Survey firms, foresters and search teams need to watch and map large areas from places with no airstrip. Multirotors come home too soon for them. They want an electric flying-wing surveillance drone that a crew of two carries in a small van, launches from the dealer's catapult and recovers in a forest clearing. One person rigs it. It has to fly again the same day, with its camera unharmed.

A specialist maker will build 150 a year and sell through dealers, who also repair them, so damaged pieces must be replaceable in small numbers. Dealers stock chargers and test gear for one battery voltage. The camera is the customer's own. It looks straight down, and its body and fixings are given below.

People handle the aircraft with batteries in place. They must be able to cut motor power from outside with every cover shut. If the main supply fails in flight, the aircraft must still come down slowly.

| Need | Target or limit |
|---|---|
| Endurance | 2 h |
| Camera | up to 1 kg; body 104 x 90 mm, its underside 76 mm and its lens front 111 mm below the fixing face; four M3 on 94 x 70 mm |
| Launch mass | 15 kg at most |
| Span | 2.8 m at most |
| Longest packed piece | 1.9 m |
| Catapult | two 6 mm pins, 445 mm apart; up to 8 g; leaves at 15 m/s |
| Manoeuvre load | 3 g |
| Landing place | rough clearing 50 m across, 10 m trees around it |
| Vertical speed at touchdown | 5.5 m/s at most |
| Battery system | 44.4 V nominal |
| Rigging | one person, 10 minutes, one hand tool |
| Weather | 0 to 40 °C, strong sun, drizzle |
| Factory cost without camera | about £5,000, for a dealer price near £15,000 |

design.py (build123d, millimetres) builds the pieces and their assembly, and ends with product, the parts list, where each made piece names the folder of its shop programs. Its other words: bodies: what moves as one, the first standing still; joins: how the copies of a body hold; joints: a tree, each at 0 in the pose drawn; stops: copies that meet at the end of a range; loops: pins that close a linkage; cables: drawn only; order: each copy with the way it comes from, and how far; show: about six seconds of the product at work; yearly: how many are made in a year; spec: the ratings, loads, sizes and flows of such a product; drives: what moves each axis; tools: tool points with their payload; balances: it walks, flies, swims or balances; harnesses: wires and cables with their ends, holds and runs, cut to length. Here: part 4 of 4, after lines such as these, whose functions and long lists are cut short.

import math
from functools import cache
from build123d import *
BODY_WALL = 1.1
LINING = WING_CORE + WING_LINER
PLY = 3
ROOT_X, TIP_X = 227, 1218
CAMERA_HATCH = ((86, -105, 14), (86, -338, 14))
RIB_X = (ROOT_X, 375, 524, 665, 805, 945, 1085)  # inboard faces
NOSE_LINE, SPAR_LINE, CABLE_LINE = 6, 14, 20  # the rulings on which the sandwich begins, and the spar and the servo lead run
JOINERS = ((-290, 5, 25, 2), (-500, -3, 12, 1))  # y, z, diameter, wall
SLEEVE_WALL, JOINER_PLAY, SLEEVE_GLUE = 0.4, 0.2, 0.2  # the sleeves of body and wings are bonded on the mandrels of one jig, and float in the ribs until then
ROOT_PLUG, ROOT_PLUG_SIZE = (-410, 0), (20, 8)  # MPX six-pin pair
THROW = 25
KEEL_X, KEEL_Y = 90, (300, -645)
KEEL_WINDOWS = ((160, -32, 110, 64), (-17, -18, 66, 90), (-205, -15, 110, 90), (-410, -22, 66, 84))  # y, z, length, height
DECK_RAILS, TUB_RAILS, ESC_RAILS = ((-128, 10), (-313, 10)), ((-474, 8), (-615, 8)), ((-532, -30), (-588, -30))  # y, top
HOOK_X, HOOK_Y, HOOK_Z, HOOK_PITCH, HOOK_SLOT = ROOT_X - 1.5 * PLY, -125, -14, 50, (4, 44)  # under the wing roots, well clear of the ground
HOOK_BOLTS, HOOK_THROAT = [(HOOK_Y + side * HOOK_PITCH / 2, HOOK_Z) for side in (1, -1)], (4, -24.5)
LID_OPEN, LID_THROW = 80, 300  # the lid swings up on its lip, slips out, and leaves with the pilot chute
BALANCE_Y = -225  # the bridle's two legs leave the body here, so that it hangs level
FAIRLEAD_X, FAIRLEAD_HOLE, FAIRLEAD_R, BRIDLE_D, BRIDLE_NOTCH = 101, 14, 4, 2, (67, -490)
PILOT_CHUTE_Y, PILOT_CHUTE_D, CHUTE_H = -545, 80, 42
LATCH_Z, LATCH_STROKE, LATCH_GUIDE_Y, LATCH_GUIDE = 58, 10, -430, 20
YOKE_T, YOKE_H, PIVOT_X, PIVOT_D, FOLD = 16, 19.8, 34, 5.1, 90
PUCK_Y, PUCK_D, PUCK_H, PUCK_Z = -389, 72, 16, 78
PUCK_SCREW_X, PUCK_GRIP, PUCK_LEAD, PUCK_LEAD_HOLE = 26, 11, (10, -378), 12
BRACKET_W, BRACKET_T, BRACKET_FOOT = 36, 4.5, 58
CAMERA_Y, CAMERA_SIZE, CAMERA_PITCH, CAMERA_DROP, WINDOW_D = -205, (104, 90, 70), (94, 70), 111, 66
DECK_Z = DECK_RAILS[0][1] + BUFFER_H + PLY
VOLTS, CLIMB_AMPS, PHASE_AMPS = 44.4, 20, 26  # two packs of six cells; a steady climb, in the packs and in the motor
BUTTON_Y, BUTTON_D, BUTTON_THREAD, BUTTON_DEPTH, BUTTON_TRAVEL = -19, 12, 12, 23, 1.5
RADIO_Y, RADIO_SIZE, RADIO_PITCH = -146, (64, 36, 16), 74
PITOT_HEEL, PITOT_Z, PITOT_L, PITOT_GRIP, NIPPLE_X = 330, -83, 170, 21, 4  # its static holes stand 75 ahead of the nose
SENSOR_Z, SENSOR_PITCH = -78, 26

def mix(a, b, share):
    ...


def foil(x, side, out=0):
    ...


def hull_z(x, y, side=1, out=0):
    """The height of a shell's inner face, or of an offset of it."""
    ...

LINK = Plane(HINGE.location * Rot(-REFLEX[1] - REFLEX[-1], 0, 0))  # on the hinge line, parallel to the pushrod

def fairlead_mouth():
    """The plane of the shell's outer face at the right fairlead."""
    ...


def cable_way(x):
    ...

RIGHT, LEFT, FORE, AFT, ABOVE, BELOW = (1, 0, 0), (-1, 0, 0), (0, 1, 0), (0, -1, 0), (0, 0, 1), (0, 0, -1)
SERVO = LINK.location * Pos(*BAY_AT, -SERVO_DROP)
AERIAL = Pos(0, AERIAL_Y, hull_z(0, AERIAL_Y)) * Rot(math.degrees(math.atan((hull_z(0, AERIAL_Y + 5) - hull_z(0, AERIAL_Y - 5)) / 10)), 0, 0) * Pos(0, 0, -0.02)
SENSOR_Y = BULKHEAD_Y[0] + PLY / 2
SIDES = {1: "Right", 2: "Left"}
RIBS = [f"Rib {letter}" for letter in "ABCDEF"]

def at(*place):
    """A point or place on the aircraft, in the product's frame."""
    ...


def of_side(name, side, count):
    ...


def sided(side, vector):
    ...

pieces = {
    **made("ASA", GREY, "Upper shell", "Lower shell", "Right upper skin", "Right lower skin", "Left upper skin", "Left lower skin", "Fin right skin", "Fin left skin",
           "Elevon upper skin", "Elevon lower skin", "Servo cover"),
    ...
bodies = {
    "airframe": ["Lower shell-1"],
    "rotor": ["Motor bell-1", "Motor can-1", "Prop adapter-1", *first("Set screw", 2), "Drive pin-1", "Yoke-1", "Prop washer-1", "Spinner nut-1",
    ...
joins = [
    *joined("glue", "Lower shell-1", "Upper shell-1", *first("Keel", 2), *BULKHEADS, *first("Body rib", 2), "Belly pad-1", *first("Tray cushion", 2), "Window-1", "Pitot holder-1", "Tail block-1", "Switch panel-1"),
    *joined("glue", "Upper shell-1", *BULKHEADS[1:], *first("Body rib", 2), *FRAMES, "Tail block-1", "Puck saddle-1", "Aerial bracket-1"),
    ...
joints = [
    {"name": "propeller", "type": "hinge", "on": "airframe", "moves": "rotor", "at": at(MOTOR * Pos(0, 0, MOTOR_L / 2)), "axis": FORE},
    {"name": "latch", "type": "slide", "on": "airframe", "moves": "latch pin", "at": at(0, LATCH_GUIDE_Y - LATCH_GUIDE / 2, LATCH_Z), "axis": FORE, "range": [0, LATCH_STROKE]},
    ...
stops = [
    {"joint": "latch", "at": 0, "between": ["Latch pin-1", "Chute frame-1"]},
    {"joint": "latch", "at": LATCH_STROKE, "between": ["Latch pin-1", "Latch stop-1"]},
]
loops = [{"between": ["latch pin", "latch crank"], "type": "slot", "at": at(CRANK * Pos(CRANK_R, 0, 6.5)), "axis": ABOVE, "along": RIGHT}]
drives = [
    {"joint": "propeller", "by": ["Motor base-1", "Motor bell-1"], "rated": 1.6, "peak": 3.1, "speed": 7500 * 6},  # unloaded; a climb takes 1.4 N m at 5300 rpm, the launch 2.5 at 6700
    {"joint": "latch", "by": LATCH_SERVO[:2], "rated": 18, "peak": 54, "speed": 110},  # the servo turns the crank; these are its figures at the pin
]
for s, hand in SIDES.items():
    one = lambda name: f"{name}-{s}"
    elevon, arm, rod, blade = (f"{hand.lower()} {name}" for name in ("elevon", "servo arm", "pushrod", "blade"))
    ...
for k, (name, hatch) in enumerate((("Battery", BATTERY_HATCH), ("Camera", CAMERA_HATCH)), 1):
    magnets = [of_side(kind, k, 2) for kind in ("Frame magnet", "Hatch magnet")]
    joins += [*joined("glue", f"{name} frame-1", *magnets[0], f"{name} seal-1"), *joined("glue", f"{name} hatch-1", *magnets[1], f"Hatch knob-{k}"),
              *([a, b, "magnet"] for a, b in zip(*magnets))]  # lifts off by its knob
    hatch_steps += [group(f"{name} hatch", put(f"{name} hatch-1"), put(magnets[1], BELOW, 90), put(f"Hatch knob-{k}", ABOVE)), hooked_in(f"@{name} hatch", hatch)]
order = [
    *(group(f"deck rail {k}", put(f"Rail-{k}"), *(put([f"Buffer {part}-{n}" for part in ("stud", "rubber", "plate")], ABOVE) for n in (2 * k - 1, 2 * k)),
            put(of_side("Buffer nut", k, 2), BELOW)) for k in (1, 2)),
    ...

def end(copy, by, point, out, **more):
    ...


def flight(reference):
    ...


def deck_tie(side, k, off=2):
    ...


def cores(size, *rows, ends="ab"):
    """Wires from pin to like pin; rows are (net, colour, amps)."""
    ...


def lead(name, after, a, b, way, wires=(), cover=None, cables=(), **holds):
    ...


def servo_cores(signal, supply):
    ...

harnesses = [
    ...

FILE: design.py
    lead("Puck lead", "@top", flight("J9"), end("Positioning puck-1", "lead", (*PUCK_LEAD, PUCK_Z), BELOW, row=RIGHT, pitch=1), (62, (26, -274, 50), "t1", 125, (18, -356, 38)),
         cores(28, ("VPUCK", "red", 0.15), ("GPS_TX", "white", 0.01), ("GPS_RX", "blue", 0.01), ("SCL", "yellow", 0.01), ("SDA", "green", 0.01), ("GND", "black", 0.15)), "braid", t1=deck_tie(1, 2)),
    lead("Aerial lead", "@top", end("Radio-1", "SMA", (0, RADIO_Y + RADIO_SIZE[1] / 2 + 4, DECK_Z + 8), FORE), end("Aerial jack-1", "lead", [AERIAL * Pos(0, 0, -BRACKET_T - 8)], -Plane(AERIAL).z_dir), (60,),
         cables=[{"kind": "coax RG316", "d": 2.5, "from": "a", "to": "b"}]),
    *(lead(f"{name} hose", "@frame", end("Pitot tube-1", "fitting", (x, PITOT_HEEL - 9, PITOT_Z), AFT), end("Airspeed sensor-1", "fitting", (x, SENSOR_Y + 11, SENSOR_Z), FORE), (25,),
           cables=[{"kind": "PU hose 4x2.5", "d": 4, "from": "a", "to": "b"}]) for name, x in (("Pitot", NIPPLE_X), ("Static", -NIPPLE_X))),
]
for s, hand in SIDES.items():
    spot, wires = (lambda *point: tuple(sided(s, point))), servo_cores(f"PWM_{hand.upper()}", "+7V4")
    dab = lambda k: {"by": "glue", "on": f"{RIBS[k - 1]}-{s}", "at": sided(s, at(*(cable_way(RIB_X[k] + PLY / 2) - Vector(0, 0, 3.8)))), "along": RIGHT}
    bay_plug = lambda way, mate: {"by": "Dupont 3", "at": sided(s, at(SERVO * Pos(-42, 42, 2))), "out": sided(s, LINK.y_dir * way), "row": sided(s, LINK.x_dir),
                                  "mates": mate, "keyed": "shrouded servo plug with clip"}
    harnesses += [
        lead(f"{hand} elevon link", "Deck screw-1", flight(f"J{4 + s}"), end(f"Root socket-{s}", "solder", spot(ROOT_X - 10, *ROOT_PLUG), sided(s, LEFT), row=FORE, pitch=5),
             (65, spot(48, -258, 55), "t1", 148, spot(58, -356, 25), "t2", 135), wires, "twisted", t1=deck_tie(s, 1),
             t2={"by": "glue", "on": f"Keel-{s}", "at": at(*spot(KEEL_X, ROOT_PLUG[0], KEEL_WINDOWS[3][1] + KEEL_WINDOWS[3][3] / 2 - 2.2)), "along": RIGHT}),
        lead(f"{hand} servo lead", of_side("Servo screw", s, 4)[0], end(f"Root plug-{s}", "solder", spot(ROOT_X + 10, *ROOT_PLUG), sided(s, RIGHT), row=FORE, pitch=5),
             bay_plug(1, f"{hand} servo pigtail.a"), (145, "t1", 85, "skin", 85, "t2", 150, "t3", 110, spot(*(SERVO * Pos(-22, 92, 12)).position)), wires, "twisted", t1=dab(1), t2=dab(2), t3=dab(3),
             skin={"by": "glue", "on": f"{hand} lower liner-1", "at": at(*spot(*(foil(sum(RIB_X[1:3]) / 2, -1, -LINING)[CABLE_LINE] + Vector(0, 0, 2.4)))), "along": sided(s, (1, -0.24, 0))}),
        lead(f"{hand} servo pigtail", of_side("Servo screw", s, 4)[0], bay_plug(-1, f"{hand} servo lead.b"),
             end(f"Wing servo-{s}", "lead", spot(*(SERVO * Pos(-19, 8, 0)).position), sided(s, -LINK.x_dir), row=sided(s, LINK.y_dir), pitch=1.7), (35,), wires, "twisted"),
    ]


def bridle_leg():
    """Hitched round the main sleeve, out of the fairlead, aft along the hatch seams under tear-off tape, and in at the lid's notch."""
    (y, z, d, _), x, mouth = JOINERS[0], KEEL_X + 5, fairlead_mouth()
    hitch = [Vector(x + angle / 120, y, z) + Vector(0, (d + JOINER_PLAY) / 2 + SLEEVE_WALL + BRIDLE_D, 0).rotate(Axis.X, angle - 55) for angle in range(0, 361, 45)]
    throat = [mouth.from_local_coords(point) for point in ((0, -9, -2 * FAIRLEAD_R - 4), (0, -2, -2 * FAIRLEAD_R), (0, 0, -FAIRLEAD_R), (0, -2, 0), (0, -7, 1.3))]
    seam_x, (notch_x, notch_y) = CAMERA_HATCH[0][0] + BRIDLE_D, BRIDLE_NOTCH
    taped = [(FAIRLEAD_X - 4, BALANCE_Y - 18), *((seam_x, mix(BALANCE_Y - 40, notch_y + 12, k / 8)) for k in range(9)), (seam_x - 5, notch_y), (notch_x + 7, notch_y)]
    inside = [Vector(notch_x + 2.5, notch_y, hull_z(notch_x, notch_y) - 5), Vector(notch_x - 5, notch_y, TUB_RAILS[0][1] + CHUTE_H - 7)]
    return [*hitch, *throat, *(Vector(*spot, hull_z(*spot, 1, BODY_WALL) + 0.6 * BRIDLE_D) for spot in taped), *inside]


GRAMS = 12000
PANEL_LIFT, LIFT_X = round(3 * 9.81 * GRAMS / 1000 * 0.38), RIB_X[3]  # each wing panel's share of a 3 g pull-up, and where it acts
HOOK_PULL = round(8 * 9.81 * GRAMS / 1000 / 2)  # each hook's share of an 8 g launch

product = {
    "name": "Flying-wing observation drone",
    "yearly": 150,
    "pieces": pieces, "bodies": bodies, "joins": joins, "joints": joints, "stops": stops, "loops": loops, "drives": drives, "order": order, "harnesses": harnesses,
    "cables": [{"d": BRIDLE_D, "finish": "#8b8f96 fabric", "through": [["airframe", sided(s, at(*point))] for point in bridle_leg()]} for s in SIDES]  # polyethylene braid of 4 kN
              + [{"d": BRIDLE_D, "finish": "orange fabric", "through": [[body, at(0, PILOT_CHUTE_Y, TUB_RAILS[0][1] + CHUTE_H + z)] for body, z in (("airframe", -3), ("lid", 3))]}],  # pays out from the canopy's apex
    "tools": [{"on": "Camera-1", "at": at(0, CAMERA_Y, DECK_Z - PLY - CAMERA_DROP), "payload_kg": 1}],
    "balances": True,  # it flies
    "show": [
        {"move": {"safety button": BUTTON_TRAVEL}, "seconds": 0.2},
        {"move": {"safety button": 0, "right blade": FOLD, "left blade": FOLD}, "seconds": 0.7},
        {"move": {"propeller": 720, "right elevon": -THROW, "left elevon": -THROW}, "seconds": 1, "steady": True},
        {"move": {"propeller": 1440, "right elevon": THROW, "left elevon": -THROW}, "seconds": 1, "steady": True},
        {"move": {"propeller": 2160, "right elevon": -THROW, "left elevon": THROW}, "seconds": 1, "steady": True},
        {"move": {"propeller": 2520, "right elevon": 0, "left elevon": 0}, "seconds": 0.8},
        {"move": {"right blade": 0, "left blade": 0, "latch": LATCH_STROKE}, "seconds": 0.7},
        {"move": {"lid.turn": LID_OPEN}, "seconds": 0.5},
        {"move": {"lid.slide": LID_THROW}, "seconds": 0.5},
    ],
    "spec": {"size": [2500, None, None], "grams": GRAMS, "volts": VOLTS, "run_hours": 2,
             "loads": [{"on": f"Spar web-{s}", "newtons": PANEL_LIFT, "way": ABOVE, "at": sided(s, at(LIFT_X, foil(LIFT_X, 1)[SPAR_LINE].Y, -5))} for s in SIDES]
             + [{"on": f"Launch hook-{s}", "newtons": HOOK_PULL, "way": FORE, "at": sided(s, at(HOOK_X, HOOK_Y + HOOK_THROAT[0], HOOK_Z + HOOK_THROAT[1]))} for s in SIDES]},
}
